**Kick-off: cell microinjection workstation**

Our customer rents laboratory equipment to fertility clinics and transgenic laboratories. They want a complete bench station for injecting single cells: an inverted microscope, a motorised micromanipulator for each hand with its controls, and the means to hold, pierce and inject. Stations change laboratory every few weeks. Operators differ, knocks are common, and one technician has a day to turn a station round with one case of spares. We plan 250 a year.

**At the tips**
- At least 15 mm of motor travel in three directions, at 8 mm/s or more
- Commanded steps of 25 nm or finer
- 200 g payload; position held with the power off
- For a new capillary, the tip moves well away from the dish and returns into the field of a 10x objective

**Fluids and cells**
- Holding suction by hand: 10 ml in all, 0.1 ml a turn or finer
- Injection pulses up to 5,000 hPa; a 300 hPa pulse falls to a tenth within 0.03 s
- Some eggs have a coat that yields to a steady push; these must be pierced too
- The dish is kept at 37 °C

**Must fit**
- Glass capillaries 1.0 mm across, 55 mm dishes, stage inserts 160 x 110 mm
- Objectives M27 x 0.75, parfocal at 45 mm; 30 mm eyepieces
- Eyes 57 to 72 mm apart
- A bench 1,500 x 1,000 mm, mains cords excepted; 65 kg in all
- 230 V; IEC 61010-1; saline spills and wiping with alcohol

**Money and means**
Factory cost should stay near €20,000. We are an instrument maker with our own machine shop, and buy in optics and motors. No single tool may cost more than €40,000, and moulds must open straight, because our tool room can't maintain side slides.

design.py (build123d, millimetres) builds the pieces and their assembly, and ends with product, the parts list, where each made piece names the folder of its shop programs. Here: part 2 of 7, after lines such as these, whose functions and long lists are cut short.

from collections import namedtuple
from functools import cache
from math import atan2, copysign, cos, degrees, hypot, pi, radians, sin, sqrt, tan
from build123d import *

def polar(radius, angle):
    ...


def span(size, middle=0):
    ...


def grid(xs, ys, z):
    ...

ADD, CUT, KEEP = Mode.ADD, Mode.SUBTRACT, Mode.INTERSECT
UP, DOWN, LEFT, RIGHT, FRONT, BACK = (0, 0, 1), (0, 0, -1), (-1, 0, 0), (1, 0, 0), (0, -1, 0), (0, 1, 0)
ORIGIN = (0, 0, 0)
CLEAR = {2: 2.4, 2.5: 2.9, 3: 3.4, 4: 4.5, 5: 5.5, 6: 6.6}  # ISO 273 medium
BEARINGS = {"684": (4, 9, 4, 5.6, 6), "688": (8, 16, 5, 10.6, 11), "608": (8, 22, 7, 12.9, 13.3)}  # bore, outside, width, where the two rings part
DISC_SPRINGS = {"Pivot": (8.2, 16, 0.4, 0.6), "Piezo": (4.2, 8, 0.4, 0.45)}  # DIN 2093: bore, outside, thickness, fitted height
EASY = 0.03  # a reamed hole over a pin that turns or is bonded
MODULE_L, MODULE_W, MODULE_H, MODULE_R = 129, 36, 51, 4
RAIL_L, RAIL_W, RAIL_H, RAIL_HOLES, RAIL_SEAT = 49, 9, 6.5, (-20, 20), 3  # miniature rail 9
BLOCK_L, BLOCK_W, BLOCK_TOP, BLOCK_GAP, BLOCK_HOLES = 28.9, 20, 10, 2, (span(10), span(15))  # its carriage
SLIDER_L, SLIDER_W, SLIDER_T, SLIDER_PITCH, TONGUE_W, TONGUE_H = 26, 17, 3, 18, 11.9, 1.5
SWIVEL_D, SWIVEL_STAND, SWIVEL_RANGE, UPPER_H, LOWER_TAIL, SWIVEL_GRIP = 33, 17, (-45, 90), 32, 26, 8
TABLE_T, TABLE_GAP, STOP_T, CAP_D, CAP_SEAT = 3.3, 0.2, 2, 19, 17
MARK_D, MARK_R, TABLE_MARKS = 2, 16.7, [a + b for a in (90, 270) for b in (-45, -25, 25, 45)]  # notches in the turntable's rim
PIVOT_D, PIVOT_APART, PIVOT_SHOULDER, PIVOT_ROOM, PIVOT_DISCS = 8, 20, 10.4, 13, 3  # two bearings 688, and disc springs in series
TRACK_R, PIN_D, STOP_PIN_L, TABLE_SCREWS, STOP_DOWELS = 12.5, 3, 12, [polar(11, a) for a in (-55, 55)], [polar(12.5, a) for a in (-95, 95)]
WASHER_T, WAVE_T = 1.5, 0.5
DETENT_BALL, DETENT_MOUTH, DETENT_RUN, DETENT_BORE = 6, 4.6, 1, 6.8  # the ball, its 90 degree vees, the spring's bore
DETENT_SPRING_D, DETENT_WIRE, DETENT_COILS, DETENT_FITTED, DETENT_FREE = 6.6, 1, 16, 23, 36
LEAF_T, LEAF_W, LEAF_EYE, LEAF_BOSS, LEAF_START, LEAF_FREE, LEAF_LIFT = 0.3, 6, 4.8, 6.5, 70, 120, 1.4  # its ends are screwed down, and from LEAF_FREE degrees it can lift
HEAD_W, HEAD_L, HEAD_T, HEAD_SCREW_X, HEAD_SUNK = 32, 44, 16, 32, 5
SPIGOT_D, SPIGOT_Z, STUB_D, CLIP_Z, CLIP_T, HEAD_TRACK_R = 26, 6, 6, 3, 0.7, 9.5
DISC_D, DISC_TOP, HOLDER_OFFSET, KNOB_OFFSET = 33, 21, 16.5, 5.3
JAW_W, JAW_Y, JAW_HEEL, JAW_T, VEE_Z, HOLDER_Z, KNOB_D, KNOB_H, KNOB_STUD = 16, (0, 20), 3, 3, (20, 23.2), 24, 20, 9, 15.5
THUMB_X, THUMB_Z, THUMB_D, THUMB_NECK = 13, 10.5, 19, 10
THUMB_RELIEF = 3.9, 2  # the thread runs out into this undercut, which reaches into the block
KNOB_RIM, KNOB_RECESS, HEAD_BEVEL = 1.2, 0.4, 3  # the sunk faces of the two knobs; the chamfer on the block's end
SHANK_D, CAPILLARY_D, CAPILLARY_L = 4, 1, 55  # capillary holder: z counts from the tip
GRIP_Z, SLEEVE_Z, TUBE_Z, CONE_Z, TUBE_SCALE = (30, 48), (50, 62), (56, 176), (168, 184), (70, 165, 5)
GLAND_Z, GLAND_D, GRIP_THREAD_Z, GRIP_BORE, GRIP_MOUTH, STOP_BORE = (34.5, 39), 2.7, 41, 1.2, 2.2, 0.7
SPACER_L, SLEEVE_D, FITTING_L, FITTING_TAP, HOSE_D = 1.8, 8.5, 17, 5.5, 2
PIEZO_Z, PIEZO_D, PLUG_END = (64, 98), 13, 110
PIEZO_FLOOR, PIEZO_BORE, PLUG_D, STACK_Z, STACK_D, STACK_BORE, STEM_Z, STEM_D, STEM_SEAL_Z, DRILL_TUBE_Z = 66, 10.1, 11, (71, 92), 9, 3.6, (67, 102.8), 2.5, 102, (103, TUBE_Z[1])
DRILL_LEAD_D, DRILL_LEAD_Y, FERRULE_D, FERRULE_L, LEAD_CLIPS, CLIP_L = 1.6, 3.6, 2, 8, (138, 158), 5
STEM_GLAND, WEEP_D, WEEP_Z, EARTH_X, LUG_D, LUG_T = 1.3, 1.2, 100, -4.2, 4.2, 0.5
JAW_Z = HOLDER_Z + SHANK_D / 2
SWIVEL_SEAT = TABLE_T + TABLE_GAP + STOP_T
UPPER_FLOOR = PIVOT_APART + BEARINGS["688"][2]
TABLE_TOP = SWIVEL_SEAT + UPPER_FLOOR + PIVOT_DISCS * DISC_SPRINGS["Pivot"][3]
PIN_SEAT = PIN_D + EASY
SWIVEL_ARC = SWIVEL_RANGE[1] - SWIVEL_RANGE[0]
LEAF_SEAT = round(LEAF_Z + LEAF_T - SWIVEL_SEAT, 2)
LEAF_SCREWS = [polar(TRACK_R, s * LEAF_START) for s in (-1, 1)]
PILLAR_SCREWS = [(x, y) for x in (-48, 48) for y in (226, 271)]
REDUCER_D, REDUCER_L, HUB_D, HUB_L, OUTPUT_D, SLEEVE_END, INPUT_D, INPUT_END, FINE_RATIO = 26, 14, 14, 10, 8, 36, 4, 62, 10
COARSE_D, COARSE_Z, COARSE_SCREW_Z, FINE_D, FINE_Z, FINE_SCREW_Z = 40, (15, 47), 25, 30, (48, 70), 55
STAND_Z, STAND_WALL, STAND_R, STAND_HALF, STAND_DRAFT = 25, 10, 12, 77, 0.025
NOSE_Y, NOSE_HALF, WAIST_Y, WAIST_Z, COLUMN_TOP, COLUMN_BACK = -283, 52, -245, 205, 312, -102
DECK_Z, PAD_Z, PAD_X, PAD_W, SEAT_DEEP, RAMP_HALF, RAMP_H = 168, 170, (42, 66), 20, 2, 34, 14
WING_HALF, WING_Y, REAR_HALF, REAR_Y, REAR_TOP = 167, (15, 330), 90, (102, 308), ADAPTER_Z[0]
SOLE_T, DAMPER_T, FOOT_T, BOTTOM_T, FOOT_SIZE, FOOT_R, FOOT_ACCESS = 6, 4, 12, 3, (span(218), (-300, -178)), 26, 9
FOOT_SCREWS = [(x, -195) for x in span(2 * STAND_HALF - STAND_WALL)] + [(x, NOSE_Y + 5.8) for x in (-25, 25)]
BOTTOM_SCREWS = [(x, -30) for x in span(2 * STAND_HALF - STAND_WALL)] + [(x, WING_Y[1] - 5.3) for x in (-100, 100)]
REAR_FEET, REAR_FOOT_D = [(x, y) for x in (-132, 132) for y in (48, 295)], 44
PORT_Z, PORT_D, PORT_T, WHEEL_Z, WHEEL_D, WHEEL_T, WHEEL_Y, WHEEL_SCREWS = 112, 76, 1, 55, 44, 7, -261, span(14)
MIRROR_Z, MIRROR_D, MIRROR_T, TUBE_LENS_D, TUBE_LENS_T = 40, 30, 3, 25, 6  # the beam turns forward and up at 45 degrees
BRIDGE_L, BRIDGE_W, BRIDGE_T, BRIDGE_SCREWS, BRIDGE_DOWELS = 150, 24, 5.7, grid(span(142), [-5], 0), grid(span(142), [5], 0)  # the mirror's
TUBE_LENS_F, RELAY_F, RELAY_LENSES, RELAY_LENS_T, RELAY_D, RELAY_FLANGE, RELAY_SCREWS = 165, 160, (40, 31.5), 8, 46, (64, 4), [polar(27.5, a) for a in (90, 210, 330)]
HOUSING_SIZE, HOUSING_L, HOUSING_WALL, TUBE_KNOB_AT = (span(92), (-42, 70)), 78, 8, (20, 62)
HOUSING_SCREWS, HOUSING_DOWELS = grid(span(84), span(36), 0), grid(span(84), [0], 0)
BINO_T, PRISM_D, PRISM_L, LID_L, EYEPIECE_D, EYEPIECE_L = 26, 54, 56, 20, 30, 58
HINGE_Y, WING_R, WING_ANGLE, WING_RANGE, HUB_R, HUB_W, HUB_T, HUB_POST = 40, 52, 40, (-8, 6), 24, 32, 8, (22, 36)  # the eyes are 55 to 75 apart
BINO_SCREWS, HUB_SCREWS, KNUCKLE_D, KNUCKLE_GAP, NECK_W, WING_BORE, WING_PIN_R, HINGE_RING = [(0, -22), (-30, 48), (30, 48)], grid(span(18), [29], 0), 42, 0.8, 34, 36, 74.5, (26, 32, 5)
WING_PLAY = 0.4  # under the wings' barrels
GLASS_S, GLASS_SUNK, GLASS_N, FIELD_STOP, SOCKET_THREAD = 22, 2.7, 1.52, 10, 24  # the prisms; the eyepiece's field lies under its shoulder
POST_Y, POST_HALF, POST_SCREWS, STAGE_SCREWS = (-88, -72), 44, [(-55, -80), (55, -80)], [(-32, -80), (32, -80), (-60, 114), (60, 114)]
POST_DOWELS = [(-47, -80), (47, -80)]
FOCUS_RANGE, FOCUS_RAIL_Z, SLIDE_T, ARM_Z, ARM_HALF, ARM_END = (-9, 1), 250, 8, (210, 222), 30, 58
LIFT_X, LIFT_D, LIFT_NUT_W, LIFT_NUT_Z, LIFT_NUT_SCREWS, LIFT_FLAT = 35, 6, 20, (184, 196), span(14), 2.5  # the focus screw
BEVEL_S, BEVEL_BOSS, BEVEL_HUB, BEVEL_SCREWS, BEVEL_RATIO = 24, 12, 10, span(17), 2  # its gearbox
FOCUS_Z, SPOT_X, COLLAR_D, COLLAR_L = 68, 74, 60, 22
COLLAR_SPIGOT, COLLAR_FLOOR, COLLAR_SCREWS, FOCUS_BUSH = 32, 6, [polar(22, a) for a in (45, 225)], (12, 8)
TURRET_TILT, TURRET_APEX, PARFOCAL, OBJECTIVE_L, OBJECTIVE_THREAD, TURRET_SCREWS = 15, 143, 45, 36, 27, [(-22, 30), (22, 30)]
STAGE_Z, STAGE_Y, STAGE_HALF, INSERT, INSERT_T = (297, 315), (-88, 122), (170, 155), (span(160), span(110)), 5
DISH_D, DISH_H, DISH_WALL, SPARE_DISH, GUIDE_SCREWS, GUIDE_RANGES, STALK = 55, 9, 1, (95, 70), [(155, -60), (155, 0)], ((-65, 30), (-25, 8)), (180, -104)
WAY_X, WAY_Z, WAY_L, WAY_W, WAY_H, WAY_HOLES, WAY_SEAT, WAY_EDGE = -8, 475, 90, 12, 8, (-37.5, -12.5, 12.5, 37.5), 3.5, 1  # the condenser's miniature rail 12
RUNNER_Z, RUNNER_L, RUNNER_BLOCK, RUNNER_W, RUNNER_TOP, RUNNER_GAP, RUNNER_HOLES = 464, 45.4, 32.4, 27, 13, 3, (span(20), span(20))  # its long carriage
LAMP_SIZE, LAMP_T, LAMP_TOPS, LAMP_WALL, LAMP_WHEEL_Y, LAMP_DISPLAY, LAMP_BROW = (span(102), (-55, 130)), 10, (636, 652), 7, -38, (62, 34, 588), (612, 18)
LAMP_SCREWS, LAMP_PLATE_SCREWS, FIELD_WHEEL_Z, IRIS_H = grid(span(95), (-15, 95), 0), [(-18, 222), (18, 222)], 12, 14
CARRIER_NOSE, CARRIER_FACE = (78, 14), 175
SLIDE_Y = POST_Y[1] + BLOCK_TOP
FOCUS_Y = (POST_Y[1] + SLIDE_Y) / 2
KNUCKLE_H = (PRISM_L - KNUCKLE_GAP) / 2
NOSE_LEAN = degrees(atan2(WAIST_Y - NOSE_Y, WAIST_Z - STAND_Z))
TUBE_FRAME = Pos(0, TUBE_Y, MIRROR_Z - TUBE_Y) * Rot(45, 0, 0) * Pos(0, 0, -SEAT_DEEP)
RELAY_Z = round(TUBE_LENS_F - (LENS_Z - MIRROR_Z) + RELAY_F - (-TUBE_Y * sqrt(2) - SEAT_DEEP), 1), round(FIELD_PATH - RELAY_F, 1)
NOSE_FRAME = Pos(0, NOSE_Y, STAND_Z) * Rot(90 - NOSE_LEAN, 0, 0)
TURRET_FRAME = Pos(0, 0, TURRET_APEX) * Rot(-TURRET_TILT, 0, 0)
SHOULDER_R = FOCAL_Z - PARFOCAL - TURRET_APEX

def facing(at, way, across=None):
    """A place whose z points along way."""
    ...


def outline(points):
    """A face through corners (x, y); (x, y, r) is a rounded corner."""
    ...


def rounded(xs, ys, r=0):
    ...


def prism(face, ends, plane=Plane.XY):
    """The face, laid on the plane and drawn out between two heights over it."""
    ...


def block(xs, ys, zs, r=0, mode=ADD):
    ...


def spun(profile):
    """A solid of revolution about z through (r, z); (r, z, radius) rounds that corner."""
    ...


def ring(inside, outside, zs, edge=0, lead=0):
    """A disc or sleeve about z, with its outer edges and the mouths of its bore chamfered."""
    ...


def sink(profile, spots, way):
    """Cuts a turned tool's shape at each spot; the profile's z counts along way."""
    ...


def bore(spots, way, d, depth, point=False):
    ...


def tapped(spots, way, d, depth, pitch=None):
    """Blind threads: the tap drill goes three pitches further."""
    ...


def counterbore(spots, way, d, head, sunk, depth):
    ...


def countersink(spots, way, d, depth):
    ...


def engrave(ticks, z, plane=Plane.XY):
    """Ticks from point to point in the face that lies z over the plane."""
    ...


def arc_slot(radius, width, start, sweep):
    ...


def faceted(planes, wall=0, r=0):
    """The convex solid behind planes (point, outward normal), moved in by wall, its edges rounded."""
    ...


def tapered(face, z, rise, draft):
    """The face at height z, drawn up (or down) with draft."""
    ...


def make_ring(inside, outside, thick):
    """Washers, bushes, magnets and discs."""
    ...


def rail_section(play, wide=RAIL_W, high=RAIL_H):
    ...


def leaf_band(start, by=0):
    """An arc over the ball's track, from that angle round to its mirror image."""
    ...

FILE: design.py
def make_upper_joint():
    r, (_, race, wide, *_) = SWIVEL_D / 2, BEARINGS["688"]
    with BuildPart() as joint:
        add(ring(0, SWIVEL_D, (0, UPPER_H)))
        block((-SWIVEL_STAND, 0), (-r, r), (0, UPPER_H))
        block((-SWIVEL_STAND - TONGUE_H, -SWIVEL_STAND), (-r, r), span(TONGUE_W, UPPER_H / 2))
        bore([ORIGIN], UP, PIVOT_ROOM, UPPER_H)
        bore([ORIGIN], UP, race, wide)
        bore([(0, 0, PIVOT_APART)], UP, race, wide)
        bore([(0, 0, UPPER_H)], DOWN, CAP_SEAT, UPPER_H - UPPER_FLOOR)
        counterbore([(r, y, UPPER_H / 2) for y in span(SLIDER_PITCH)], LEFT, 3, 6, r - SWIVEL_GRIP, 40)
        add(prism(leaf_band(LEAF_START, 0.2), (0, LEAF_SEAT)), mode=CUT)
        add(prism(leaf_band(LEAF_FREE, 0.2), (0, LEAF_SEAT + LEAF_LIFT)), mode=CUT)
        bore([(-TRACK_R, 0, 0)], UP, DETENT_BORE, LEAF_SEAT + DETENT_FITTED)
        tapped([(*spot, LEAF_SEAT) for spot in LEAF_SCREWS], UP, 2.5, 7)
        bore([(*spot, 0) for spot in STOP_DOWELS], UP, PIN_SEAT, STOP_PIN_L, True)
    return joint.part


def make_lower_joint():
    """Its flat lies on the X module's base plate; both ends take the turntable, so that it serves either side."""
    r, half = SWIVEL_D / 2, MODULE_W / 2
    with BuildPart() as joint:
        with BuildSketch(Plane.XY.offset(-half)):
            Circle(r)
            add([rounded((-r, r), (-SWIVEL_STAND, 0)), outline([(-LOWER_TAIL, -SWIVEL_STAND), (0, -SWIVEL_STAND), (0, r), (-LOWER_TAIL, r, 8)])])
        extrude(amount=MODULE_W)
        block((-LOWER_TAIL, r), (-SWIVEL_STAND - TONGUE_H, -SWIVEL_STAND), span(TONGUE_W))
        counterbore([(x, r, 0) for x in (-SLIDER_PITCH, 0)], FRONT, 3, 6, r - SWIVEL_GRIP, 40)
        for z, way in ((half, DOWN), (-half, UP)):
            bore([(0, 0, z)], way, PIVOT_D, 2.5)
            tapped([(*spot, z) for spot in TABLE_SCREWS], way, 3, 8)
            bore([(*spot, z) for spot in stop_pin_spots()], way, PIN_SEAT, 9, True)
    return joint.part


def stop_pin_spots():
    """One hole for the right side, one for the left."""
    return [polar(TRACK_R, side * sum(SWIVEL_RANGE) / -2) for side in (1, -1)]


def detent_vees():
    """The ends of each radial vee: one at the working position, and for either side one at the end of the swing."""
    return [[polar(r, 180 + k * SWIVEL_RANGE[1]) for r in span(DETENT_RUN, TRACK_R)] for k in (-1, 0, 1)]


def make_turntable():
    top, j, pilot, r, step = TABLE_TOP, PIVOT_D / 2, PIVOT_D / 2 - 0.02, SWIVEL_D / 2, PIVOT_SHOULDER / 2
    with BuildPart() as table:
        add(spun([(0, -2), (pilot - 0.3, -2), (pilot, -1.7), (pilot, 0), (r - 0.3, 0), (r, 0.3), (r, TABLE_T - 0.3), (r - 0.3, TABLE_T), (step, TABLE_T, 0.5), (step, SWIVEL_SEAT),
                  (j, SWIVEL_SEAT), (j, top - 0.3), (j - 0.3, top), (0, top)]))
        tapped([(0, 0, top)], DOWN, 4, 8)
        countersink([(*spot, TABLE_T) for spot in TABLE_SCREWS], DOWN, 3, TABLE_T)
        bore([(*spot, 0) for spot in stop_pin_spots()], UP, PIN_SEAT, TABLE_T)
        for inner, outer in detent_vees():
            with BuildSketch(Plane.XY.offset(TABLE_T)):
                SlotCenterPoint((Vector(inner) + Vector(outer)) / 2, outer, DETENT_MOUTH)
            extrude(amount=0.05 - DETENT_MOUTH / 2, taper=45, mode=CUT)
        bore([(*polar(MARK_R, a), 0) for a in TABLE_MARKS], UP, MARK_D, TABLE_T)
    return table.part


def make_stop_plate():
    with BuildPart() as plate:
        with BuildSketch():
            Circle(SWIVEL_D / 2)
            Circle(PIVOT_ROOM / 2, mode=CUT)
            add(arc_slot(TRACK_R, PIN_D + 0.3, -SWIVEL_ARC / 2 + 0.7, SWIVEL_ARC - 1.4), mode=CUT)
            with Locations(*STOP_DOWELS):
                Circle(PIN_D / 2 + 0.05, mode=CUT)
            with Locations((-TRACK_R - 5, 0)):
                SlotCenterToCenter(10, DETENT_BALL + 0.6, mode=CUT)
        extrude(amount=STOP_T)
    return plate.part


def make_detent_leaf():
    """It lets the ball rise, but not shift: the ball sits in its eye, which is smaller."""
    with BuildPart() as leaf:
        with BuildSketch():
            add([leaf_band(LEAF_START), circle((-TRACK_R, 0), LEAF_BOSS)])
            add([circle((-TRACK_R, 0), LEAF_EYE), *(circle(spot, CLEAR[2.5]) for spot in LEAF_SCREWS), *(circle(spot, PIN_D + 0.2) for spot in STOP_DOWELS)], mode=CUT)
        extrude(amount=LEAF_T)
    return leaf.part


def make_detent_ball():
    with BuildPart() as ball:
        Sphere(DETENT_BALL / 2)
    return ball.part


def make_detent_spring():
    return make_ring(DETENT_SPRING_D - 2 * DETENT_WIRE, DETENT_SPRING_D, DETENT_FITTED)


def make_swivel_cap():
    """Its thin skirt holds with some 20 N, and a fingernail goes under its rim."""
    r, rim = CAP_SEAT / 2 + 0.02, CAP_D / 2
    with BuildPart() as cap:
        add(spun([(0, 0), (r - 0.8, 0), (r - 0.8, -3), (r - 0.3, -3), (r, -2.6), (r, 0), (r + 0.3, 0), (rim, 0.7), (rim, 1.1), (5, 2.2, 12), (0, 2.2)]))
    return cap.part


def head_pin_spots():
    return [polar(HEAD_TRACK_R, angle) for angle in (135, 225)]


def make_head_block():
    """z points out of the carriage plate along the disc's axis; it is turned half round for the left side."""
    half = HEAD_W / 2
    with BuildPart() as head:
        with BuildSketch():
            Circle(half)
            add(outline([(0, -half), (HEAD_L, -half, 4), (HEAD_L, half, 4), (0, half)]))
        extrude(amount=HEAD_T)
        block((HEAD_SCREW_X - 12, HEAD_L), span(TONGUE_W), (-TONGUE_H, 0))
        add(prism(outline([(HEAD_L - HEAD_BEVEL, HEAD_T), (HEAD_L + 1, HEAD_T - HEAD_BEVEL - 1), (HEAD_L + 1, HEAD_T)]), span(HEAD_W), Plane.XZ), mode=CUT)
        bore([(0, 0, HEAD_T)], DOWN, SPIGOT_D, HEAD_T - SPIGOT_Z)
        bore([ORIGIN], UP, STUB_D + 0.2, HEAD_T)
        bore([ORIGIN], UP, 20, CLIP_Z)
        counterbore([(HEAD_SCREW_X, 0, HEAD_T)], DOWN, 4, 10, HEAD_SUNK, HEAD_T + TONGUE_H)
        bore([(*spot, SPIGOT_Z) for spot in head_pin_spots()], DOWN, PIN_SEAT, SPIGOT_Z)
        bore([(THUMB_X, half, THUMB_Z)], FRONT, 5, HEAD_W)
        engrave(head_ticks(), HEAD_T)
    return head.part


def head_ticks():
    return [((DISC_D / 2 + 0.5, 0), (DISC_D / 2 + 4, 0))]


def disc_ticks():
    """Every 5 degrees, a long one at each 30."""
    return [(polar(DISC_D / 2 + 0.3, -a), polar(DISC_D / 2 - (1.6 if a % 30 else 2.8), -a)) for a in range(0, 181, 5)]


def disc_profile(rim):
    """The disc as it is turned, with the groove for a DIN 6799 clip."""
    stub, r = STUB_D / 2, SPIGOT_D / 2 - 0.02
    return [(0, 0.6), (stub, 0.6), (stub, CLIP_Z - 0.8), (2.5, CLIP_Z - 0.8), (2.5, CLIP_Z), (stub, CLIP_Z), (stub, SPIGOT_Z + 0.1), (r - 0.5, SPIGOT_Z + 0.1),
            (r, SPIGOT_Z + 0.6), (r, HEAD_T), (rim, HEAD_T), (rim, DISC_TOP), (0, DISC_TOP)]


def make_head_disc():
    with BuildPart() as disc:
        add(spun(disc_profile(DISC_D / 2)))
        block(span(JAW_W + 0.1), (JAW_Y[0] - JAW_HEEL - 3, DISC_D), (VEE_Z[0], DISC_TOP), 2.2, CUT)
        add(prism(arc_slot(HEAD_TRACK_R, PIN_D + 0.3, 45.9, 88.2), (SPIGOT_Z, SPIGOT_Z + 2.5)), mode=CUT)
        tapped([(0, KNOB_OFFSET, VEE_Z[0])], DOWN, 4, 7)
        engrave(disc_ticks(), DISC_TOP)
    return disc.part


def make_jaw_seat():
    """A 90 degree vee for the 4 mm holder shank."""
    root = HOLDER_Z - SHANK_D / 2 / sin(radians(45))
    with BuildPart() as seat:
        block(span(JAW_W), JAW_Y, VEE_Z)
        add(prism(outline([(HOLDER_OFFSET, root), (HOLDER_OFFSET + 3, root + 3), (HOLDER_OFFSET - 3, root + 3)]), span(JAW_W), Plane.YZ), mode=CUT)
        bore([(0, KNOB_OFFSET, VEE_Z[1])], DOWN, CLEAR[4], VEE_Z[1])
    return seat.part


def make_clamp_jaw():
    """It stands on its heel and presses the shank into the vee. Two turns of the locking knob open it, and the holder lifts out sideways."""
    with BuildPart() as jaw:
        block(span(JAW_W), (JAW_Y[0] - JAW_HEEL, JAW_Y[1]), (JAW_Z, JAW_Z + JAW_T))
        block(span(JAW_W), (JAW_Y[0] - JAW_HEEL, JAW_Y[0] - 0.2), (VEE_Z[0], JAW_Z))
        bore([(0, KNOB_OFFSET, JAW_Z)], UP, CLEAR[4], JAW_T)
    return jaw.part


def make_locking_knob(stud=KNOB_STUD, sunk=KNOB_RECESS):
    r = KNOB_D / 2
    with BuildPart() as knob:
        add(spun([(0, -stud), (1.5, -stud), (2, 0.5 - stud), (2, -2), (1.5, -2), (1.5, 0), (5, 0), (5, 2), (r - 0.5, 2), (r, 2.5), (r, KNOB_H - 0.6), (r - 0.6, KNOB_H), (0, KNOB_H)]))
        if sunk:
            bore([(0, 0, KNOB_H)], DOWN, KNOB_D - 2 * KNOB_RIM, sunk)
    return knob.part


def make_thumbscrew():
    """z counts from the disc's axis. The flank of its 60 degree point bears on the spigot while its shoulder is still 1 mm off the block."""
    apex = (SPIGOT_D / 2 - 0.02) / sin(radians(30)) - THUMB_X / tan(radians(30))
    neck, r, slope, (core, relief) = HEAD_W / 2 + 1, THUMB_D / 2, 1 / tan(radians(30)), THUMB_RELIEF
    with BuildPart() as screw:
        add(spun([(0, apex + slope), (1, apex + slope), (2.5, apex + 2.5 * slope), (2.5, neck - relief), (core / 2, neck - relief), (core / 2, neck), (THUMB_NECK / 2, neck),
                  (THUMB_NECK / 2, neck + 7), (r - 0.5, neck + 7), (r, neck + 7.5), (r, neck + 11.5), (r - 0.5, neck + 12), (0, neck + 12)]))
        bore([(0, 0, neck + 12)], DOWN, THUMB_D - 2 * KNOB_RIM, KNOB_RECESS)
    return screw.part


def make_e_clip():
    with BuildPart() as clip:
        add(ring(5, 11, (0, CLIP_T)))
        add(prism(outline([(0, 0), (6, -4.5), (6, 4.5)]), (0, CLIP_T)), mode=CUT)
    return clip.part


# ---------------------------------------------------------------- Capillary holder


def make_capillary():
    r = CAPILLARY_D / 2
    with BuildPart() as glass:
        add(spun([(0.03, 0), (0.1, 0), (r, 9), (r, CAPILLARY_L), (0.3, CAPILLARY_L), (0.3, 9)]))
    return glass.part


def make_grip_head():
    """A cone leads the capillary in; one gland squeezes both O-rings on it."""
    (a, b), (floor, end), h, gland = GRIP_Z, GLAND_Z, GRIP_BORE / 2, GLAND_D / 2
    cone = (GRIP_MOUTH / 2 - h) / tan(radians(30))
    with BuildPart() as grip:
        add(spun([(GRIP_MOUTH / 2, a), (1.5, a), (3.75, b - 5), (3.75, b), (2, b), (2, GRIP_THREAD_Z), (1.75, GRIP_THREAD_Z), (1.75, end), (gland, end), (gland, floor), (h, floor), (h, a + cone)]))
    return grip.part


def make_seal_spacer():
    return make_ring(GRIP_BORE, GLAND_D - 0.1, SPACER_L)


def make_stop_washer():
    """The capillary is pushed in until it meets this, so that each new tip stands where the last one did."""
    return make_ring(STOP_BORE, SHANK_D, TUBE_Z[0] - CAPILLARY_L)


def make_knurled_sleeve():
    """Its nose reaches into the gland, and bears on the rear O-ring."""
    (a, b), r, nose, tip, start = SLEEVE_Z, SLEEVE_D / 2, GLAND_D / 2 - 0.05, GLAND_Z[0] + SPACER_L + 2, GRIP_THREAD_Z + 0.6
    with BuildPart() as sleeve:
        add(spun([(0.75, tip), (nose, tip), (nose, start), (1.6, start), (2, start + 0.4), (2, a), (r - 0.5, a), (r, a + 0.5), (r, b - 0.5), (r - 0.5, b),
                  (SHANK_D / 2 + 0.05, b), (SHANK_D / 2 + 0.05, CAPILLARY_L), (0.75, CAPILLARY_L)]))
    return sleeve.part


def shank_face():
    return Plane(ORIGIN, UP, LEFT)


def shank_ticks(ends):
    first, last, step = TUBE_SCALE
    return [((z, -1.5), (z, 1.5)) for z in range(first, last + 1, step) if z > ends[0] + 12]


def scaled_tube(ends):
    with BuildPart() as tube:
        add(ring(2, SHANK_D, ends))
        engrave(shank_ticks(ends), SHANK_D / 2, shank_face())
    return tube.part


def make_holder_tube():
    return scaled_tube(TUBE_Z)


def make_drill_tube():
    return scaled_tube(DRILL_TUBE_Z)


def make_rear_cone():
    (a, b), socket = CONE_Z, SHANK_D / 2 + 0.05
    with BuildPart() as cone:
        add(spun([(socket, a), (2.7, a), (4, b - 6), (4, b), (2.5, b), (2.5, b - FITTING_TAP), (socket, b - FITTING_TAP)]))
    return cone.part


def make_piezo_housing():
    """A cap nut on the plug; it presses ram and stack together through the disc spring, and guides the ram."""
    (a, b), guide, r, h, core, start = PIEZO_Z, SHANK_D / 2 + 0.05, PIEZO_D / 2, PIEZO_BORE / 2, (PLUG_D - 0.5) / 2, STACK_Z[1] + 1
    with BuildPart() as housing:
        add(spun([(guide, a), (r - 2, a), (r, a + 3), (r, b), (PLUG_D / 2, b), (PLUG_D / 2, start), (core, start), (core, start - 1.5), (h, start - 1.5), (h, PIEZO_FLOOR), (guide, PIEZO_FLOOR)]))
    return housing.part


def make_piezo_ram():
    """The stack drives it, and with it only the grip and the capillary."""
    nose, r, socket, face = SHANK_D / 2, PIEZO_BORE / 2 - 0.05, STEM_D / 2 + 0.025, PIEZO_FLOOR + DISC_SPRINGS["Piezo"][3]
    with BuildPart() as ram:
        add(spun([(0.75, TUBE_Z[0]), (nose - 0.3, TUBE_Z[0]), (nose, TUBE_Z[0] + 0.3), (nose, face), (r - 0.3, face), (r, face + 0.3), (r, STACK_Z[0]),
                  (socket, STACK_Z[0]), (socket, STEM_Z[0]), (0.75, STEM_Z[0])]))
    return ram.part


def make_piezo_stem():
    """It takes the fluid through the stack, and slides in the plug's O-rings."""
    with BuildPart() as stem:
        add(ring(1.5, STEM_D, STEM_Z))
    return stem.part


def make_piezo_plug():
    """The stack's abutment; its lead leaves straight back through it. Between the stem's two O-rings a weep hole opens downward."""
    a, collar, t, r, socket, gland = STACK_Z[1], PIEZO_Z[1] + 0.5, PLUG_D / 2, PIEZO_D / 2, SHANK_D / 2 + 0.05, STEM_SEAL_Z - 0.6
    with BuildPart() as plug:
        add(spun([(STEM_D / 2 + 0.05, a), (t - 0.5, a), (t - 0.5, a + 1.5), (t, a + 2), (t, collar - 1.5), (t - 0.4, collar - 1.5), (t - 0.4, collar), (r, collar), (r, PLUG_END - 0.2), (r - 0.2, PLUG_END),
                  (socket, PLUG_END), (socket, gland), (STEM_D / 2 + 0.05, gland)]))
        bore([(0, 0, a)], UP, 2 * socket, STEM_GLAND)
        bore([(0, 0, WEEP_Z)], FRONT, WEEP_D, r)
        bore([(0, DRILL_LEAD_Y, a)], UP, FERRULE_D + 0.1, PLUG_END - a)
        tapped([(EARTH_X, 0, PLUG_END)], DOWN, 2, 4.5)
    return plug.part


def make_earth_lug():
    """Its barrel stands up beside the screw."""
    with BuildPart() as lug:
        add(ring(2.2, LUG_D, (0, LUG_T)))
        block(span(1.4), (1.5, LUG_D / 2 + 1), (0, LUG_T))
        add(Pos(0, LUG_D / 2 + 1) * ring(0, 1.6, (0, 3)))
    return lug.part


def make_lead_clip():
    with BuildPart() as clip:
        with BuildSketch():
            Circle(SHANK_D / 2 + 1)
            with Locations((0, DRILL_LEAD_Y - 1)):
                SlotCenterToCenter(2, DRILL_LEAD_D + 1.6, rotation=90)
            Circle(SHANK_D / 2 - 0.02, mode=CUT)
            with Locations((0, DRILL_LEAD_Y)):
                Circle(DRILL_LEAD_D / 2, mode=CUT)
        extrude(amount=CLIP_L)
    return clip.part


def make_hose_fitting(d=5):
    with BuildPart() as fitting:
        add(spun([(0.75, -4), (d / 2, -4), (d / 2, 0), (d / 2 + 0.7, 0), (d / 2 + 0.7, 4), (5, 4), (5, 11), (2, 11), (2, FITTING_L), (HOSE_D / 2, FITTING_L), (HOSE_D / 2, 5), (0.75, 5)]))
    return fitting.part


# ---------------------------------------------------------------- Fine drive


def make_reducer_case():
    with BuildPart() as case:
        add(ring(HUB_D + 0.06, REDUCER_D, (0, REDUCER_L)))
        add(ring(0, HUB_D + 4.06, (3.95, 10.05)), mode=CUT)
    return case.part


def make_reducer_carrier():
    with BuildPart() as carrier:
        add([ring(0, HUB_D, (-HUB_L, REDUCER_L)), ring(0, HUB_D + 4, (4, 10)), ring(0, OUTPUT_D, (0, SLEEVE_END))])
        bore([(0, 0, -HUB_L)], UP, OUTPUT_D, HUB_L - 1)
        add([ring(0, INPUT_D + 0.06, (2, SLEEVE_END)), ring(0, 2 * INPUT_D + 0.06, (2, 6.05))], mode=CUT)
        bore([(0, 0, -HUB_L / 2)], RIGHT, 3, HUB_D)
    return carrier.part


def make_reducer_input():
    with BuildPart() as shaft:
        add([ring(0, INPUT_D, (2.05, INPUT_END), 0.3), ring(0, 2 * INPUT_D, (2.05, 6))])
    return shaft.part


def coarse_profile():
    (a, b), r, h = COARSE_Z, COARSE_D / 2, OUTPUT_D / 2 + 0.01
    return [(h, a), (r - 3, a), (r, a + 5), (r, b - 1.5), (r - 1.5, b), (h, b)]


def make_coarse_knob():
    with BuildPart() as knob:
        add(spun(coarse_profile()))
        bore([(0, 0, COARSE_SCREW_Z)], RIGHT, 4, COARSE_D)
    return knob.part


def fine_profile():
    (a, b), r, h = FINE_Z, FINE_D / 2, INPUT_D / 2 + 0.01
    return [(h, a), (r - 1, a), (r, a + 1), (r, b - 1.5), (r - 1.5, b), (r - 4, b), (r - 4, b - 2), (h, b - 2)]


def make_fine_knob():
    with BuildPart() as knob:
        add(spun(fine_profile()))
        bore([(0, 0, FINE_SCREW_Z)], RIGHT, 3, FINE_D)
    return knob.part


# ---------------------------------------------------------------- Microscope


def both_sides(at, normal):
    return [((s * at[0], *at[1:]), (s * normal[0], *normal[1:])) for s in (-1, 1)]

@cache
def stand_body(wall, stock=0):
    """Front column, the trough under the stage and the winged rear body; with wall, the room inside; stock: what is faced off the top."""
    lean, rise, r = tan(radians(NOSE_LEAN)), REAR_TOP - STAND_Z, STAND_R - 0.7 * wall
    floor, sides = ((0, 0, -40 - 2 * wall), DOWN), both_sides((STAND_HALF, 0, STAND_Z), (1, 0, STAND_DRAFT))
    column = faceted([floor, *sides, ((0, NOSE_Y, STAND_Z), (0, -1, lean)), *both_sides((NOSE_HALF, NOSE_Y, STAND_Z), (1, -0.45, 0.13)),
                      ((0, WAIST_Y, WAIST_Z), (0, -1, 1)), ((0, 0, COLUMN_TOP), UP), ((0, COLUMN_BACK, DECK_Z), (0, 1, STAND_DRAFT))], wall)
    trough = faceted([floor, *sides, ((0, -170, 0), FRONT), ((0, 150, 0), BACK), ((0, 0, DECK_Z), UP)], wall)
    rear = faceted([floor, *both_sides((WING_HALF, 0, STAND_Z), (rise, 0, WING_HALF - REAR_HALF)), ((0, WING_Y[0], STAND_Z), (0, -rise, REAR_Y[0] - WING_Y[0])),
                    ((0, WING_Y[1], STAND_Z), (0, rise, WING_Y[1] - REAR_Y[1])), ((0, 0, REAR_TOP + stock), UP)], wall)
    ramp = faceted([floor, *both_sides((RAMP_HALF, 0, DECK_Z), (1, 0, 0.05)), ((0, -150, 0), FRONT), ((0, -40, 0), BACK),
                    ((0, COLUMN_BACK, DECK_Z + RAMP_H), (0, 1, 1))], wall)  # it keeps 18 mm clear round the rising beam
    rear = rear.fillet(r, [e for e in rear.edges() if e.bounding_box().size.Z > 100])
    column = column.fillet(r / 2 + 1, [e for e in column.edges() if e.center().Z > 0 and e.center().Y < COLUMN_BACK - 20])
    return column.fuse(trough, rear, ramp).clean()


def stand_pads(stock=0):
    return [tapered(rounded(sorted(s * x for x in PAD_X), span(PAD_W, POST_SCREWS[0][1]), 4), DECK_Z, PAD_Z - DECK_Z + stock, 5) for s in (-1, 1)]


@cache
def stand_shell():
    with BuildPart() as shell:
        add([stand_body(0), *stand_pads()])
        add(stand_body(STAND_WALL), mode=CUT)
        split(bisect_by=Plane.XY.offset(STAND_Z))
    return shell.part


def on_nose(x, z, out=0):
    """A point on the leaning front face, at that height."""
    return (NOSE_FRAME * Pos(x, (z - STAND_Z) / cos(radians(NOSE_LEAN)), out)).position


def wheel_slot():
    return prism(rounded(span(WHEEL_D + 4), span(16), 4), (-STAND_WALL - 1, 0), Plane(on_nose(0, WHEEL_Z - 1), RIGHT, Plane(NOSE_FRAME).z_dir))


def on_slope(spots, depth=0):
    return [(TUBE_FRAME * Pos(x, y, -depth)).position for x, y, *_ in spots]


def bridge_seat():
    return STAND_Z + BRIDGE_T + 0.3


def make_stand():
    """Every seat of the optics, the stage and the manipulators is milled."""
    inward, down_tube, wall = -Plane(NOSE_FRAME).z_dir, -Plane(TUBE_FRAME).z_dir, STAND_WALL
    with BuildPart() as stand:
        add(stand_shell())
        tapped([(*spot, STAND_Z) for spot in FOOT_SCREWS + BOTTOM_SCREWS], UP, 4, 8)
        block(span(BRIDGE_L + 0.4), span(BRIDGE_W + 0.4), (STAND_Z, bridge_seat()), 3.2, CUT)
        tapped(around(ORIGIN, BRIDGE_SCREWS, bridge_seat()), UP, 3, 7)
        bore(around(ORIGIN, BRIDGE_DOWELS, bridge_seat()), UP, PIN_D, 8, True)
        bore([(*spot, REAR_TOP) for spot in PILLAR_SCREWS], DOWN, 6, wall)
        tapped([(*spot, REAR_TOP) for spot in STAGE_SCREWS[2:]], DOWN, 5, 8)
        bore([(*spot, PAD_Z) for spot in POST_SCREWS], DOWN, 5, wall + 2)
        bore([(*spot, PAD_Z) for spot in POST_DOWELS], DOWN, 4, wall + 2)
        bore([(LIFT_X, FOCUS_Y, PAD_Z)], DOWN, 12, wall + 2)
        bore([(0, 0, DECK_Z)], DOWN, TUBE_LENS_D + 5, SEAT_DEEP)
        bore([(0, 0, DECK_Z)], DOWN, 22, wall)
        add(prism(rounded(*grown(HOUSING_SIZE, 0.5), 8.5), (0, SEAT_DEEP + 1), Plane(TUBE_FRAME)), mode=CUT)
        for spots, d in (([ORIGIN], RELAY_D), (HOUSING_SCREWS, CLEAR[4]), (HOUSING_DOWELS, 4), (RELAY_SCREWS, 3)):
            bore(on_slope(spots), down_tube, d, wall)
        for s, way in ((1, LEFT), (-1, RIGHT)):
            bore([(s * (SPOT_X + 5), FOCUS_Y, FOCUS_Z)], way, COLLAR_D + 1 if s > 0 else COARSE_D + 2, 5)
            bore([(s * SPOT_X, FOCUS_Y, FOCUS_Z)], way, COLLAR_SPIGOT if s > 0 else FOCUS_BUSH[0], wall)
        bore([(SPOT_X, FOCUS_Y + y, FOCUS_Z + z) for y, z in COLLAR_SCREWS], LEFT, 4, wall)
        bore([on_nose(0, PORT_Z)], inward, 40, wall)
        add(wheel_slot(), mode=CUT)
        bore([(0, WING_Y[1], 60)], FRONT, 8, 16)  # cable way
        bore([(x, WING_Y[0], 60) for x in (-112, 112)], BACK, 8, 26)
    return stand.part


def make_bottom_plate():
    with BuildPart() as plate:
        rim = max(stand_shell().faces().filter_by(Plane.XY).group_by(Axis.Z)[0], key=lambda face: face.area)
        add(Solid.extrude(Pos(0, 0, -STAND_Z) * Face(rim.outer_wire()), (0, 0, BOTTOM_T)))
        bore([(*spot, 0) for spot in FOOT_SCREWS + BOTTOM_SCREWS], UP, CLEAR[4], BOTTOM_T)
        bore([(*spot, 0) for spot in REAR_FEET], UP, 5, BOTTOM_T)
        countersink([(x, WHEEL_Y, 0) for x in WHEEL_SCREWS], UP, 3, BOTTOM_T)
    return plate.part


def foot_layer(thick):
    """The foot's screws go in and come out through its holes."""
    with BuildPart() as layer:
        block(*FOOT_SIZE, (0, thick), FOOT_R)
        bore([(*spot, 0) for spot in FOOT_SCREWS], UP, FOOT_ACCESS, thick)
    return layer.part


def make_front_foot():
    with BuildPart() as foot:
        block(*FOOT_SIZE, (0, FOOT_T), FOOT_R)
        chamfer(foot.edges().group_by(Axis.Z)[-1], 2)
        counterbore([(*spot, 0) for spot in FOOT_SCREWS], UP, 4, 8, 6, FOOT_T)
    return foot.part


def make_foot_damper():
    return foot_layer(DAMPER_T)


def make_foot_sole():
    return foot_layer(SOLE_T)


def make_rear_foot():
    high = STAND_Z - BOTTOM_T
    with BuildPart() as foot:
        add(spun([(6, 0), (REAR_FOOT_D / 2 - 3, 0, 2), (REAR_FOOT_D / 2, high), (2.75, high), (2.75, high - 8), (6, high - 8)]))
    return foot.part


def make_port_cover():
    return make_ring(0, PORT_D, PORT_T)


def make_thumbwheel_body(high):
    with BuildPart() as body:
        block(span(22), span(14), (0, high - WHEEL_T / 2 - 0.1), 2)
        bore([(x, 0, 0) for x in WHEEL_SCREWS], UP, 3, 7)
    return body.part


def make_field_iris():
    """The thumbwheel's body, with the iris over the beam; the lamp screws into its top."""
    axis = (0, -LAMP_WHEEL_Y, IRIS_H)
    with BuildPart() as iris:
        add([make_thumbwheel_body(FIELD_WHEEL_Z), Pos(*axis[:2]) * ring(0, 30, (0, IRIS_H))])
        block(span(22), (5, axis[1]), (0, 6))
        bore([axis], DOWN, SOCKET_THREAD, 8)
        bore([axis], DOWN, 20, IRIS_H)
    return iris.part


def make_thumbwheel():
    with BuildPart() as wheel:
        add(prism(outline([polar(WHEEL_D / 2 - 0.6 * (k % 2), 5 * k) for k in range(72)]), span(WHEEL_T)))
    return wheel.part


def mirror_seat():
    return Plane(Pos(0, 0, MIRROR_Z) * Rot(22.5, 0, 0)).offset(-MIRROR_T)


def make_mirror_holder():
    """A bridge from wall to wall of the stand, on two dowels; z as on the bench."""
    foot = bridge_seat() - BRIDGE_T
    with BuildPart() as holder:
        add(ring(0, MIRROR_D, (foot, MIRROR_Z + 10)))
        split(bisect_by=mirror_seat(), keep=Keep.BOTTOM)
        block(span(BRIDGE_L), span(BRIDGE_W), (foot, bridge_seat()), 3.5)
        countersink(around(ORIGIN, BRIDGE_SCREWS, foot), UP, 3, BRIDGE_T)
        bore(around(ORIGIN, BRIDGE_DOWELS, foot), UP, PIN_SEAT, BRIDGE_T)
    return holder.part


def make_tube_lens():
    """A mounted lens; its collar lies in the deck's seat."""
    with BuildPart() as lens:
        add([ring(0, 21.9, (-TUBE_LENS_T, 0)), ring(0, TUBE_LENS_D + 3, (0, 3))])
    return lens.part


def relay_profile():
    (first, second), half, r, (flange, t) = RELAY_Z, RELAY_LENS_T / 2, RELAY_D / 2 - 0.02, RELAY_FLANGE
    (large, small), a, b = (d / 2 + 0.025 for d in RELAY_LENSES), first - half, second + half
    return [(large, a), (r - 0.7, a), (r, a + 0.7), (r, 0), (flange / 2, 0), (flange / 2, t), (small + 3, t), (small + 3, b), (small, b), (small, second - half),
            (12.5, second - half), (12.5, 0), (large - 1.5, 0), (large - 1.5, first + half), (large, first + half)]


def make_relay_tube():
    """It holds both relay lenses on the rising beam; z counts from the stand's tube seat."""
    with BuildPart() as tube:
        add(spun(relay_profile()))
        bore(around(ORIGIN, RELAY_SCREWS), UP, CLEAR[3], RELAY_FLANGE[1])
    return tube.part


def cup(size, r, tops, wall, brow=None):
    """A casting that is open below: 2 degrees of draft, the top rising from front to back; with wall, the room inside.
    brow: the height from which its front leans back, and the angle."""
    (_, x), (y0, y1), lean = *size, tan(radians(2))
    planes = [((0, 0, -30 - 2 * wall), DOWN), *both_sides((x, 0, 0), (1, 0, lean)), ((0, y0, 0), (0, -1, lean)), ((0, y1, 0), (0, 1, lean)), ((0, y0, tops[0]), (0, tops[0] - tops[1], y1 - y0))]
    solid = faceted(planes + ([((0, y0 + brow[0] * lean, brow[0]), (0, -1, tan(radians(brow[1]))))] if brow else []), wall)
    return solid.fillet(max(r - wall, 3), [e for e in solid.edges() if e.center().Z > 0])


def tube_body(wall):
    """Its top is faced off."""
    return cup(HOUSING_SIZE, 9, (HOUSING_L + (0 if wall else 2),) * 2, wall)


def tube_knob_place():
    return Pos(0, HOUSING_SIZE[1][0], 0) * Rot(88, 0, 0) * Pos(*TUBE_KNOB_AT, 0)


def make_tube_knob():
    return make_locking_knob(HOUSING_WALL, 0)


def make_tube_housing():
    with BuildPart() as housing:
        add(tube_body(0))
        add(tube_body(HOUSING_WALL), mode=CUT)
        block(*HOUSING_SIZE, (0, HOUSING_L), mode=KEEP)
        tapped(HOUSING_SCREWS, UP, 4, 9)
        bore(HOUSING_DOWELS, UP, 4 + EASY, 8, True)
        bore([(0, 0, HOUSING_L)], DOWN, 24, HOUSING_WALL)
        bore([(*spot, HOUSING_L) for spot in BINO_SCREWS], DOWN, 4, HOUSING_WALL)
        knob = Plane(tube_knob_place())
        bore([knob.origin], -knob.z_dir, 4, HOUSING_WALL)
    return housing.part


def wing_slots():
    """In these the wings' pins run from stop to stop."""
    slack = degrees(0.15 / WING_PIN_R)
    start, sweep = WING_ANGLE + WING_RANGE[0] + slack, WING_RANGE[1] - WING_RANGE[0] - 2 * slack
    return [Pos(0, HINGE_Y) * arc_slot(WING_PIN_R, PIN_D + 0.3, a, sweep) for a in (270 + start, 270 - start - sweep)]


def make_binocular_body():
    """A prism in its underside takes the beam up to the hinge of the two wings. Only the lower knuckle and the hub's post stand on its land:
    the barrels swing clear of it, and the wave spring holds the upper knuckle against the hub."""
    half, hinge = [(64, -31, 28), (64, 16, 24), (28, HINGE_Y + HUB_POST[1], 12)], (0, HINGE_Y, BINO_T)
    with BuildPart() as body:
        add(prism(outline(half + [(-x, *rest) for x, *rest in reversed(half)]), (0, BINO_T - WING_PLAY)))
        with BuildSketch(Plane.XY.offset(BINO_T - WING_PLAY)):
            add([circle(hinge, KNUCKLE_D), rounded(span(KNUCKLE_D), (HINGE_Y, HINGE_Y + HUB_POST[1] - 1))])
        extrude(amount=WING_PLAY)
        block(span(GLASS_S + 2), (-14, HINGE_Y + 14), (0, GLASS_S + 1), 4.2, CUT)
        seat, deep = HINGE_RING[1] / 2, HINGE_RING[2] / 2
        sink([(0, 0), (seat + 0.6, 0), (seat, 0.6), (seat, deep), (0, deep)], [hinge], DOWN)
        bore([hinge], DOWN, HINGE_RING[0], BINO_T - GLASS_S - 1)
        add([prism(slot, (BINO_T - 2.5, BINO_T)) for slot in wing_slots()], mode=CUT)
        counterbore([(*spot, BINO_T) for spot in BINO_SCREWS], DOWN, 4, 8, 8, BINO_T)
        counterbore(around((0, HINGE_Y), HUB_SCREWS), UP, 4, 8, 8, BINO_T)
    return body.part


def rhomboid(step):
    """A prism that takes a beam along z that far aside in x."""
    h = GLASS_S / 2
    return prism(outline([(-h, 0), (step - h, 0), (step + h, GLASS_S), (h, GLASS_S)]), span(GLASS_S), Plane.XZ)


def make_rhomboid(step):
    with BuildPart() as glass:
        add(rhomboid(step))
    return glass.part


def make_beam_splitter():
    """Half of the light goes straight on to the upper wing; a block evens the glass on the two ways."""
    with BuildPart() as glass:
        add(rhomboid(WING_R))
        block(span(GLASS_S), span(GLASS_S), (0, GLASS_S))
        block(span(GLASS_S, WING_R), span(GLASS_S), (GLASS_S, 2 * GLASS_S))
    return glass.part


def make_prism_housing():
    """A wing of the folding tube: its knuckle on the hinge, its barrel under the eyepiece. Turned over, it is the upper one."""
    with BuildPart() as wing:
        with BuildSketch() as plan:
            add([circle(ORIGIN, KNUCKLE_D), rounded((0, WING_R), span(NECK_W)), circle((WING_R, 0), PRISM_D)])
            fillet([v for v in plan.vertices() if abs(abs(v.Y) - NECK_W / 2) < 0.01], 6.5)
        extrude(amount=KNUCKLE_H)
        add(Pos(WING_R, 0) * ring(0, PRISM_D, (KNUCKLE_H, PRISM_L)))
        bore([ORIGIN], UP, HINGE_RING[1], KNUCKLE_H)
        bore([(WING_R, 0, 0)], UP, WING_BORE, PRISM_L)
        block((0, WING_R), span(GLASS_S + 2), (0, GLASS_SUNK + GLASS_S), mode=CUT)
        for z, way in ((0, UP), (PRISM_L, DOWN)):
            bore([(WING_PIN_R, 0, z)], way, PIN_SEAT, 7, True)
    return wing.part


def make_prism_cover():
    with BuildPart() as cover:
        with BuildSketch():
            add(rounded((0, WING_R), span(GLASS_S + 1.7)))
            add([circle(ORIGIN, HINGE_RING[1] + 0.4), circle((WING_R, 0), WING_BORE + 0.4)], mode=CUT)
        extrude(amount=HINGE_RING[2] / 2)
    return cover.part


def make_hinge_ring():
    """The hinge is hollow, for the beam."""
    inside, outside, long = HINGE_RING
    with BuildPart() as pivot:
        add(ring(inside, outside - 0.04, (0, long), 0.3))
    return pivot.part


def make_prism_lid():
    r, s, spigot = PRISM_D / 2, EYEPIECE_D / 2 + 0.03, WING_BORE / 2 - 0.03  # a 30 mm eyepiece socket
    with BuildPart() as lid:
        add(spun([(s, -2.5), (spigot - 0.4, -2.5), (spigot, -2.1), (spigot, 0), (r, 0), (r, 5), (r - 3, 8), (s + 4, 10), (s + 4, LID_L), (s, LID_L)]))
    return lid.part


def make_binocular_hub():
    """It reaches over the upper wing, and holds the hinge's top ring; about the hinge, from the body's top."""
    with BuildPart() as hub:
        with BuildSketch(Plane.XY.offset(PRISM_L)) as plan:
            add([circle(ORIGIN, 2 * HUB_R), rounded(span(HUB_W), (0, HUB_POST[1]), 4)])
            fillet([v for v in plan.vertices() if abs(hypot(v.X, v.Y) - HUB_R) < 0.01 and v.Y > 1], 8.5)
        extrude(amount=HUB_T)
        block(span(HUB_W), HUB_POST, (0, PRISM_L), 4)
        bore([(0, 0, PRISM_L)], UP, HINGE_RING[1], HINGE_RING[2] / 2)
        tapped(HUB_SCREWS, UP, 4, 9)
    return hub.part


def make_eyepiece():
    with BuildPart() as eyepiece:
        add(spun([(13, -22), (EYEPIECE_D / 2, -22), (EYEPIECE_D / 2, 0), (20, 0), (20, 14), (21.5, 16), (21.5, 34), (19, 36), (19, EYEPIECE_L - 8), (20, EYEPIECE_L, 1),
                  (15, EYEPIECE_L), (13, EYEPIECE_L - 6)]))
    return eyepiece.part


def make_eye_lens():
    with BuildPart() as lens:
        add(spun([(0, EYEPIECE_L - 14), (13, EYEPIECE_L - 14), (13, EYEPIECE_L - 8), (6, EYEPIECE_L - 6, 20), (0, EYEPIECE_L - 6)]))
    return lens.part


def make_focus_post():
    """Carries the focus rail, and the front of the stage."""
    half = [(PAD_X[1], PAD_Z), (PAD_X[1], PAD_Z + 10), (POST_HALF, PAD_Z + 10, 4.2), (POST_HALF, STAGE_Z[0])]
    with BuildPart() as post:
        add(prism(outline(half + [(-x, *rest) for x, *rest in reversed(half)]), [-y for y in reversed(POST_Y)], Plane.XZ))
        bore([(*spot, PAD_Z) for spot in POST_SCREWS], UP, CLEAR[5], 10)
        bore([(*spot, PAD_Z) for spot in POST_DOWELS], UP, 4 + EASY, 7, True)
        tapped([(*spot, STAGE_Z[0]) for spot in STAGE_SCREWS[:2]], DOWN, 5, 11)
        tapped([(0, POST_Y[1], FOCUS_RAIL_Z + z) for z in RAIL_HOLES], FRONT, 3, 7)
    return post.part


def slide_holes():
    return [(y, SLIDE_Y + SLIDE_T, FOCUS_RAIL_Z + 4 + z) for z, y, _ in grid(*BLOCK_HOLES, 0)]


def nut_holes():
    return [(LIFT_X + x, SLIDE_Y, sum(LIFT_NUT_Z) / 2) for x in LIFT_NUT_SCREWS]


def make_focus_slide():
    with BuildPart() as slide:
        add(prism(rounded(span(2 * LIFT_X + LIFT_NUT_W + 2), (DECK_Z - FOCUS_RANGE[0] + 1, STAGE_Z[0] - FOCUS_RANGE[1] - 1), 4), (-SLIDE_Y - SLIDE_T, -SLIDE_Y), Plane.XZ))
        counterbore(slide_holes(), FRONT, 3, 6, 2.5, SLIDE_T)
        bore(nut_holes(), BACK, CLEAR[3], SLIDE_T)
        counterbore([(x, SLIDE_Y, sum(ARM_Z) / 2) for x in span(36)], BACK, 4, 8, 4, SLIDE_T)
    return slide.part


def make_nosepiece_arm():
    front = SLIDE_Y + SLIDE_T
    with BuildPart() as arm:
        add(prism(outline([(-ARM_HALF, front), (ARM_HALF, front), (ARM_HALF, ARM_END, 15), (-ARM_HALF, ARM_END, 15)]), ARM_Z))
        bore([(0, 0, ARM_Z[0])], UP, 24, 12)
        bore([(*spot, ARM_Z[0]) for spot in TURRET_SCREWS], UP, CLEAR[4], 12)
        tapped([(x, front, sum(ARM_Z) / 2) for x in span(36)], BACK, 4, 10)
    return arm.part


def lift_ends():
    """The screw's foot in the gearbox, its shoulder and its top: the nut meets the last two at the ends of the travel."""
    return FOCUS_Z + BEVEL_S / 2, LIFT_NUT_Z[0] + FOCUS_RANGE[0], LIFT_NUT_Z[1] + FOCUS_RANGE[1]


def make_focus_screw():
    (foot, shoulder, top), r, t = lift_ends(), OUTPUT_D / 2, LIFT_D / 2
    j, journal = t - 0.02, foot + BEVEL_BOSS + 2
    with BuildPart() as screw:
        add(spun([(0, foot), (j - 0.5, foot), (j, foot + 0.5), (j, journal), (r, journal), (r, shoulder),
                  (t - 0.7, shoulder), (t - 0.7, shoulder + 2), (t, shoulder + 2), (t, top - 0.5), (t - 0.5, top), (0, top)]))
        block((LIFT_FLAT - 0.02, OUTPUT_D), span(OUTPUT_D), (foot, journal), mode=CUT)
        tapped([(0, 0, top)], DOWN, 3, 6)
    return screw.part


def make_focus_nut():
    deep = BLOCK_TOP - 0.5
    with BuildPart() as nut:
        block(span(LIFT_NUT_W, LIFT_X), (SLIDE_Y - deep, SLIDE_Y), LIFT_NUT_Z)
        bore([(LIFT_X, FOCUS_Y, LIFT_NUT_Z[0])], UP, LIFT_D, LIFT_NUT_Z[1] - LIFT_NUT_Z[0])
        bore(nut_holes(), FRONT, 3, deep)
    return nut.part


def lying(shape):
    """What is drawn about z, laid along x."""
    return facing(ORIGIN, RIGHT) * shape


def make_bevel_case():
    half = BEVEL_S / 2
    with BuildPart() as case:
        block(span(BEVEL_S), span(BEVEL_S), span(BEVEL_S), 2)
        add(ring(0, 20, (half, half + BEVEL_BOSS)))
        add([lying(ring(0, 12.06, span(BEVEL_S))), lying(ring(0, 16.1, (-10.05, -6.95))), ring(0, 12.06, (0, half + BEVEL_BOSS)), ring(0, 16.1, (half + 1.95, half + 4.05))], mode=CUT)
        bore([(half, y, 0) for y in BEVEL_SCREWS], LEFT, 3, 5)
    return case.part


def make_bevel_input():
    half = BEVEL_S / 2
    with BuildPart() as hollow:
        add([lying(ring(OUTPUT_D, d, xs)) for d, xs in ((12, (-half - 1, half - 0.1)), (16, (-10, -7)), (HUB_D, (-half - BEVEL_HUB, -half - 0.1)))])
        bore([(-half - BEVEL_HUB / 2, 0, 0)], DOWN, 3, HUB_D)
    return hollow.part


def make_bevel_output():
    half = BEVEL_S / 2
    with BuildPart() as socket:
        add([ring(0, 12, (6.2, half + BEVEL_BOSS)), ring(0, 16, (half + 2, half + 4))])
        add(prism((circle(ORIGIN, LIFT_D) & rounded((-LIFT_D, LIFT_FLAT), span(2 * LIFT_D))).face(), (half, half + BEVEL_BOSS)), mode=CUT)
    return socket.part


def focus_shaft_ends():
    return -SPOT_X - WAVE_T - 24, SPOT_X + COLLAR_L - REDUCER_L - 1


def make_focus_shaft():
    with BuildPart() as shaft:
        add(ring(0, OUTPUT_D, focus_shaft_ends()))
    return shaft.part


def collar_end():
    return LIFT_X + BEVEL_S / 2 - SPOT_X


def make_focus_collar():
    """It holds the fine drive outside the stand, and on its spigot the gearbox inside; x points back and y up."""
    r, seat, end, spigot, case = COLLAR_D / 2, COLLAR_L - REDUCER_L, collar_end(), COLLAR_SPIGOT / 2 - 0.02, REDUCER_D / 2 + 0.02
    with BuildPart() as collar:
        add(spun([(5, end), (spigot - 0.5, end), (spigot, end + 0.5), (spigot, 0), (r, 0), (r, COLLAR_L - 1.5), (r - 1.5, COLLAR_L), (case, COLLAR_L), (case, seat),
                  (12, seat), (12, end + COLLAR_FLOOR), (5, end + COLLAR_FLOOR)]))
        counterbore(around(ORIGIN, COLLAR_SCREWS, COLLAR_L), DOWN, 4, 8, 8, COLLAR_L)
        bore(grid(BEVEL_SCREWS, [0], end), UP, CLEAR[3], COLLAR_FLOOR)
        for way in (BACK, LEFT):
            bore([(0, 0, COLLAR_L - REDUCER_L / 2)], way, 4, COLLAR_D)
    return collar.part


def objective_places():
    return [Rot(0, 0, 60 * k) * Rot(TURRET_TILT, 0, 0) * Pos(0, 0, SHOULDER_R) for k in range(6)]


def make_nosepiece_base():
    with BuildPart() as base:
        add(Pos(0, 24, 0) * ring(0, 66, (ARM_Z[1], 270)))
        split(bisect_by=Plane(TURRET_FRAME).offset(101), keep=Keep.BOTTOM)
        add([TURRET_FRAME * ring(0, d, zs) for d, zs in ((96, (100, 107.9)), (12, (107, 116)), (18, (116, 119)))])
        bore([(0, 0, ARM_Z[1])], UP, 16, 50)
        bore([(*spot, ARM_Z[1]) for spot in TURRET_SCREWS], UP, 4, 9)
    return base.part


def make_nosepiece_turret():
    cone = lambda r: (SHOULDER_R + 1.5 - r * sin(radians(TURRET_TILT))) / cos(radians(TURRET_TILT))
    with BuildPart() as turret:
        add(spun([(0, 108), (52, 108), (52, cone(52)), (14, cone(14)), (0, cone(14))]))
        add([ring(0, 12.06, (108, 116)), ring(0, 18.1, (115.95, 119.1))], mode=CUT)
        for place in objective_places():
            add([place * ring(0, OBJECTIVE_THREAD, (-6, 2)), place * ring(0, 20, (-30, 0)), place * ring(0, 31, (0, 5))], mode=CUT)
    return turret.part


def make_objective():
    with BuildPart() as objective:
        add(spun([(7, -5), (OBJECTIVE_THREAD / 2, -5), (OBJECTIVE_THREAD / 2, 0), (15, 0), (15, 7), (14, 8), (14, 24), (7, OBJECTIVE_L), (3, OBJECTIVE_L), (3, OBJECTIVE_L - 1), (0, OBJECTIVE_L - 1), (0, 0), (7, 0)]))
    return objective.part


def make_stage():
    (front, back), (wide, narrow) = STAGE_Y, STAGE_HALF
    with BuildPart() as stage:
        add(prism(outline([(-wide, front, 8), (wide, front, 8), (narrow + 8, back, 18), (-narrow - 8, back, 18)]), STAGE_Z))
        block(span(160.4), span(110.4), (STAGE_Z[1] - INSERT_T, STAGE_Z[1]), 6.2, CUT)  # takes inserts of 160 x 110
        block(span(150), span(100), STAGE_Z, 8.5, CUT)
        counterbore([(*spot, STAGE_Z[1]) for spot in STAGE_SCREWS], DOWN, 5, 10, 7, 18)
        counterbore([(*spot, STAGE_Z[1]) for spot in GUIDE_SCREWS], DOWN, 4, 8, 6, 18)
    return stage.part


def make_heated_frame():
    with BuildPart() as frame:
        block(*INSERT, (0, INSERT_T), 6.5)
        block(span(130), span(86), (0, INSERT_T), 4, CUT)
    return frame.part


def make_heated_glass():
    with BuildPart() as glass:
        block(span(130), span(86), (INSERT_T - 1, INSERT_T), 4)
    return glass.part


def make_dish():
    r = DISH_D / 2
    with BuildPart() as dish:
        add(spun([(0, 0.1), (r, 0.1), (r, 4), (r + 2, 4), (r + 2, 5), (r, 5), (r, DISH_H), (r - DISH_WALL, DISH_H), (r - DISH_WALL, DISH_WALL), (0, DISH_WALL)]))
    return dish.part


def make_guide_base():
    with BuildPart() as base:
        block((142, 168), (-80, 20), (STAGE_Z[0] - 14, STAGE_Z[0]), 3)
        bore([(*spot, STAGE_Z[0]) for spot in GUIDE_SCREWS], DOWN, 4, 10)
    return base.part


def make_guide_slide():
    with BuildPart() as slide:
        block((100, 192), (-114, -40), (STAGE_Z[0] - 28, STAGE_Z[0] - 14.05), 5)
        block((100, 192), (-114, -98), (STAGE_Z[0] - 15, STAGE_Z[1] - 2.05), 5)
        add(Pos(*STALK, 0) * ring(0, 15, (150, STAGE_Z[0] - 20)))
    return slide.part


def make_guide_collar():
    return make_ring(15, 25, 24)


def make_guide_knobs():
    with BuildPart() as knobs:
        add([ring(0, 36, (-26, 0), 2), ring(0, 28, (-54, -24), 2)])
    return knobs.part


def make_guide_frame():
    """The rack bar and the frame that moves the dish."""
    with BuildPart() as frame:
        block((-78, 262), (-111, -101), (STAGE_Z[1] - 2, STAGE_Z[1] + 4), 1)
        block((-78, 44), (-108, 48), (STAGE_Z[1] + 0.05, STAGE_Z[1] + 4), 4)
        block((-66, 32), (-96, -44), (STAGE_Z[1], STAGE_Z[1] + 4), 4, CUT)
        bore([(0, 0, STAGE_Z[1])], UP, DISH_D + 0.1, 5)
    return frame.part


def make_condenser_rail():
    with BuildPart() as rail:
        add(prism(rail_section(0, WAY_W, WAY_H), span(WAY_L), Plane.YZ))
        counterbore([(x, 0, WAY_H) for x in WAY_HOLES], DOWN, 3, 6, WAY_H - WAY_SEAT, WAY_H)
    return rail.part


def make_condenser_runner():
    with BuildPart() as runner:
        block(span(RUNNER_BLOCK), span(RUNNER_W), (RUNNER_GAP, RUNNER_TOP))
        block(span(RUNNER_L), span(RUNNER_W - 0.6), (RUNNER_GAP, RUNNER_TOP - 0.4))
        add(prism(rail_section(0.05, WAY_W, WAY_H), span(RUNNER_L), Plane.YZ), mode=CUT)
        bore(grid(*RUNNER_HOLES, RUNNER_TOP), DOWN, 3, 3.5)
    return runner.part


def runner_screws():
    return [(WAY_X + x, CARRIER_FACE, RUNNER_Z + z) for z, x, _ in grid(*RUNNER_HOLES, 0)]
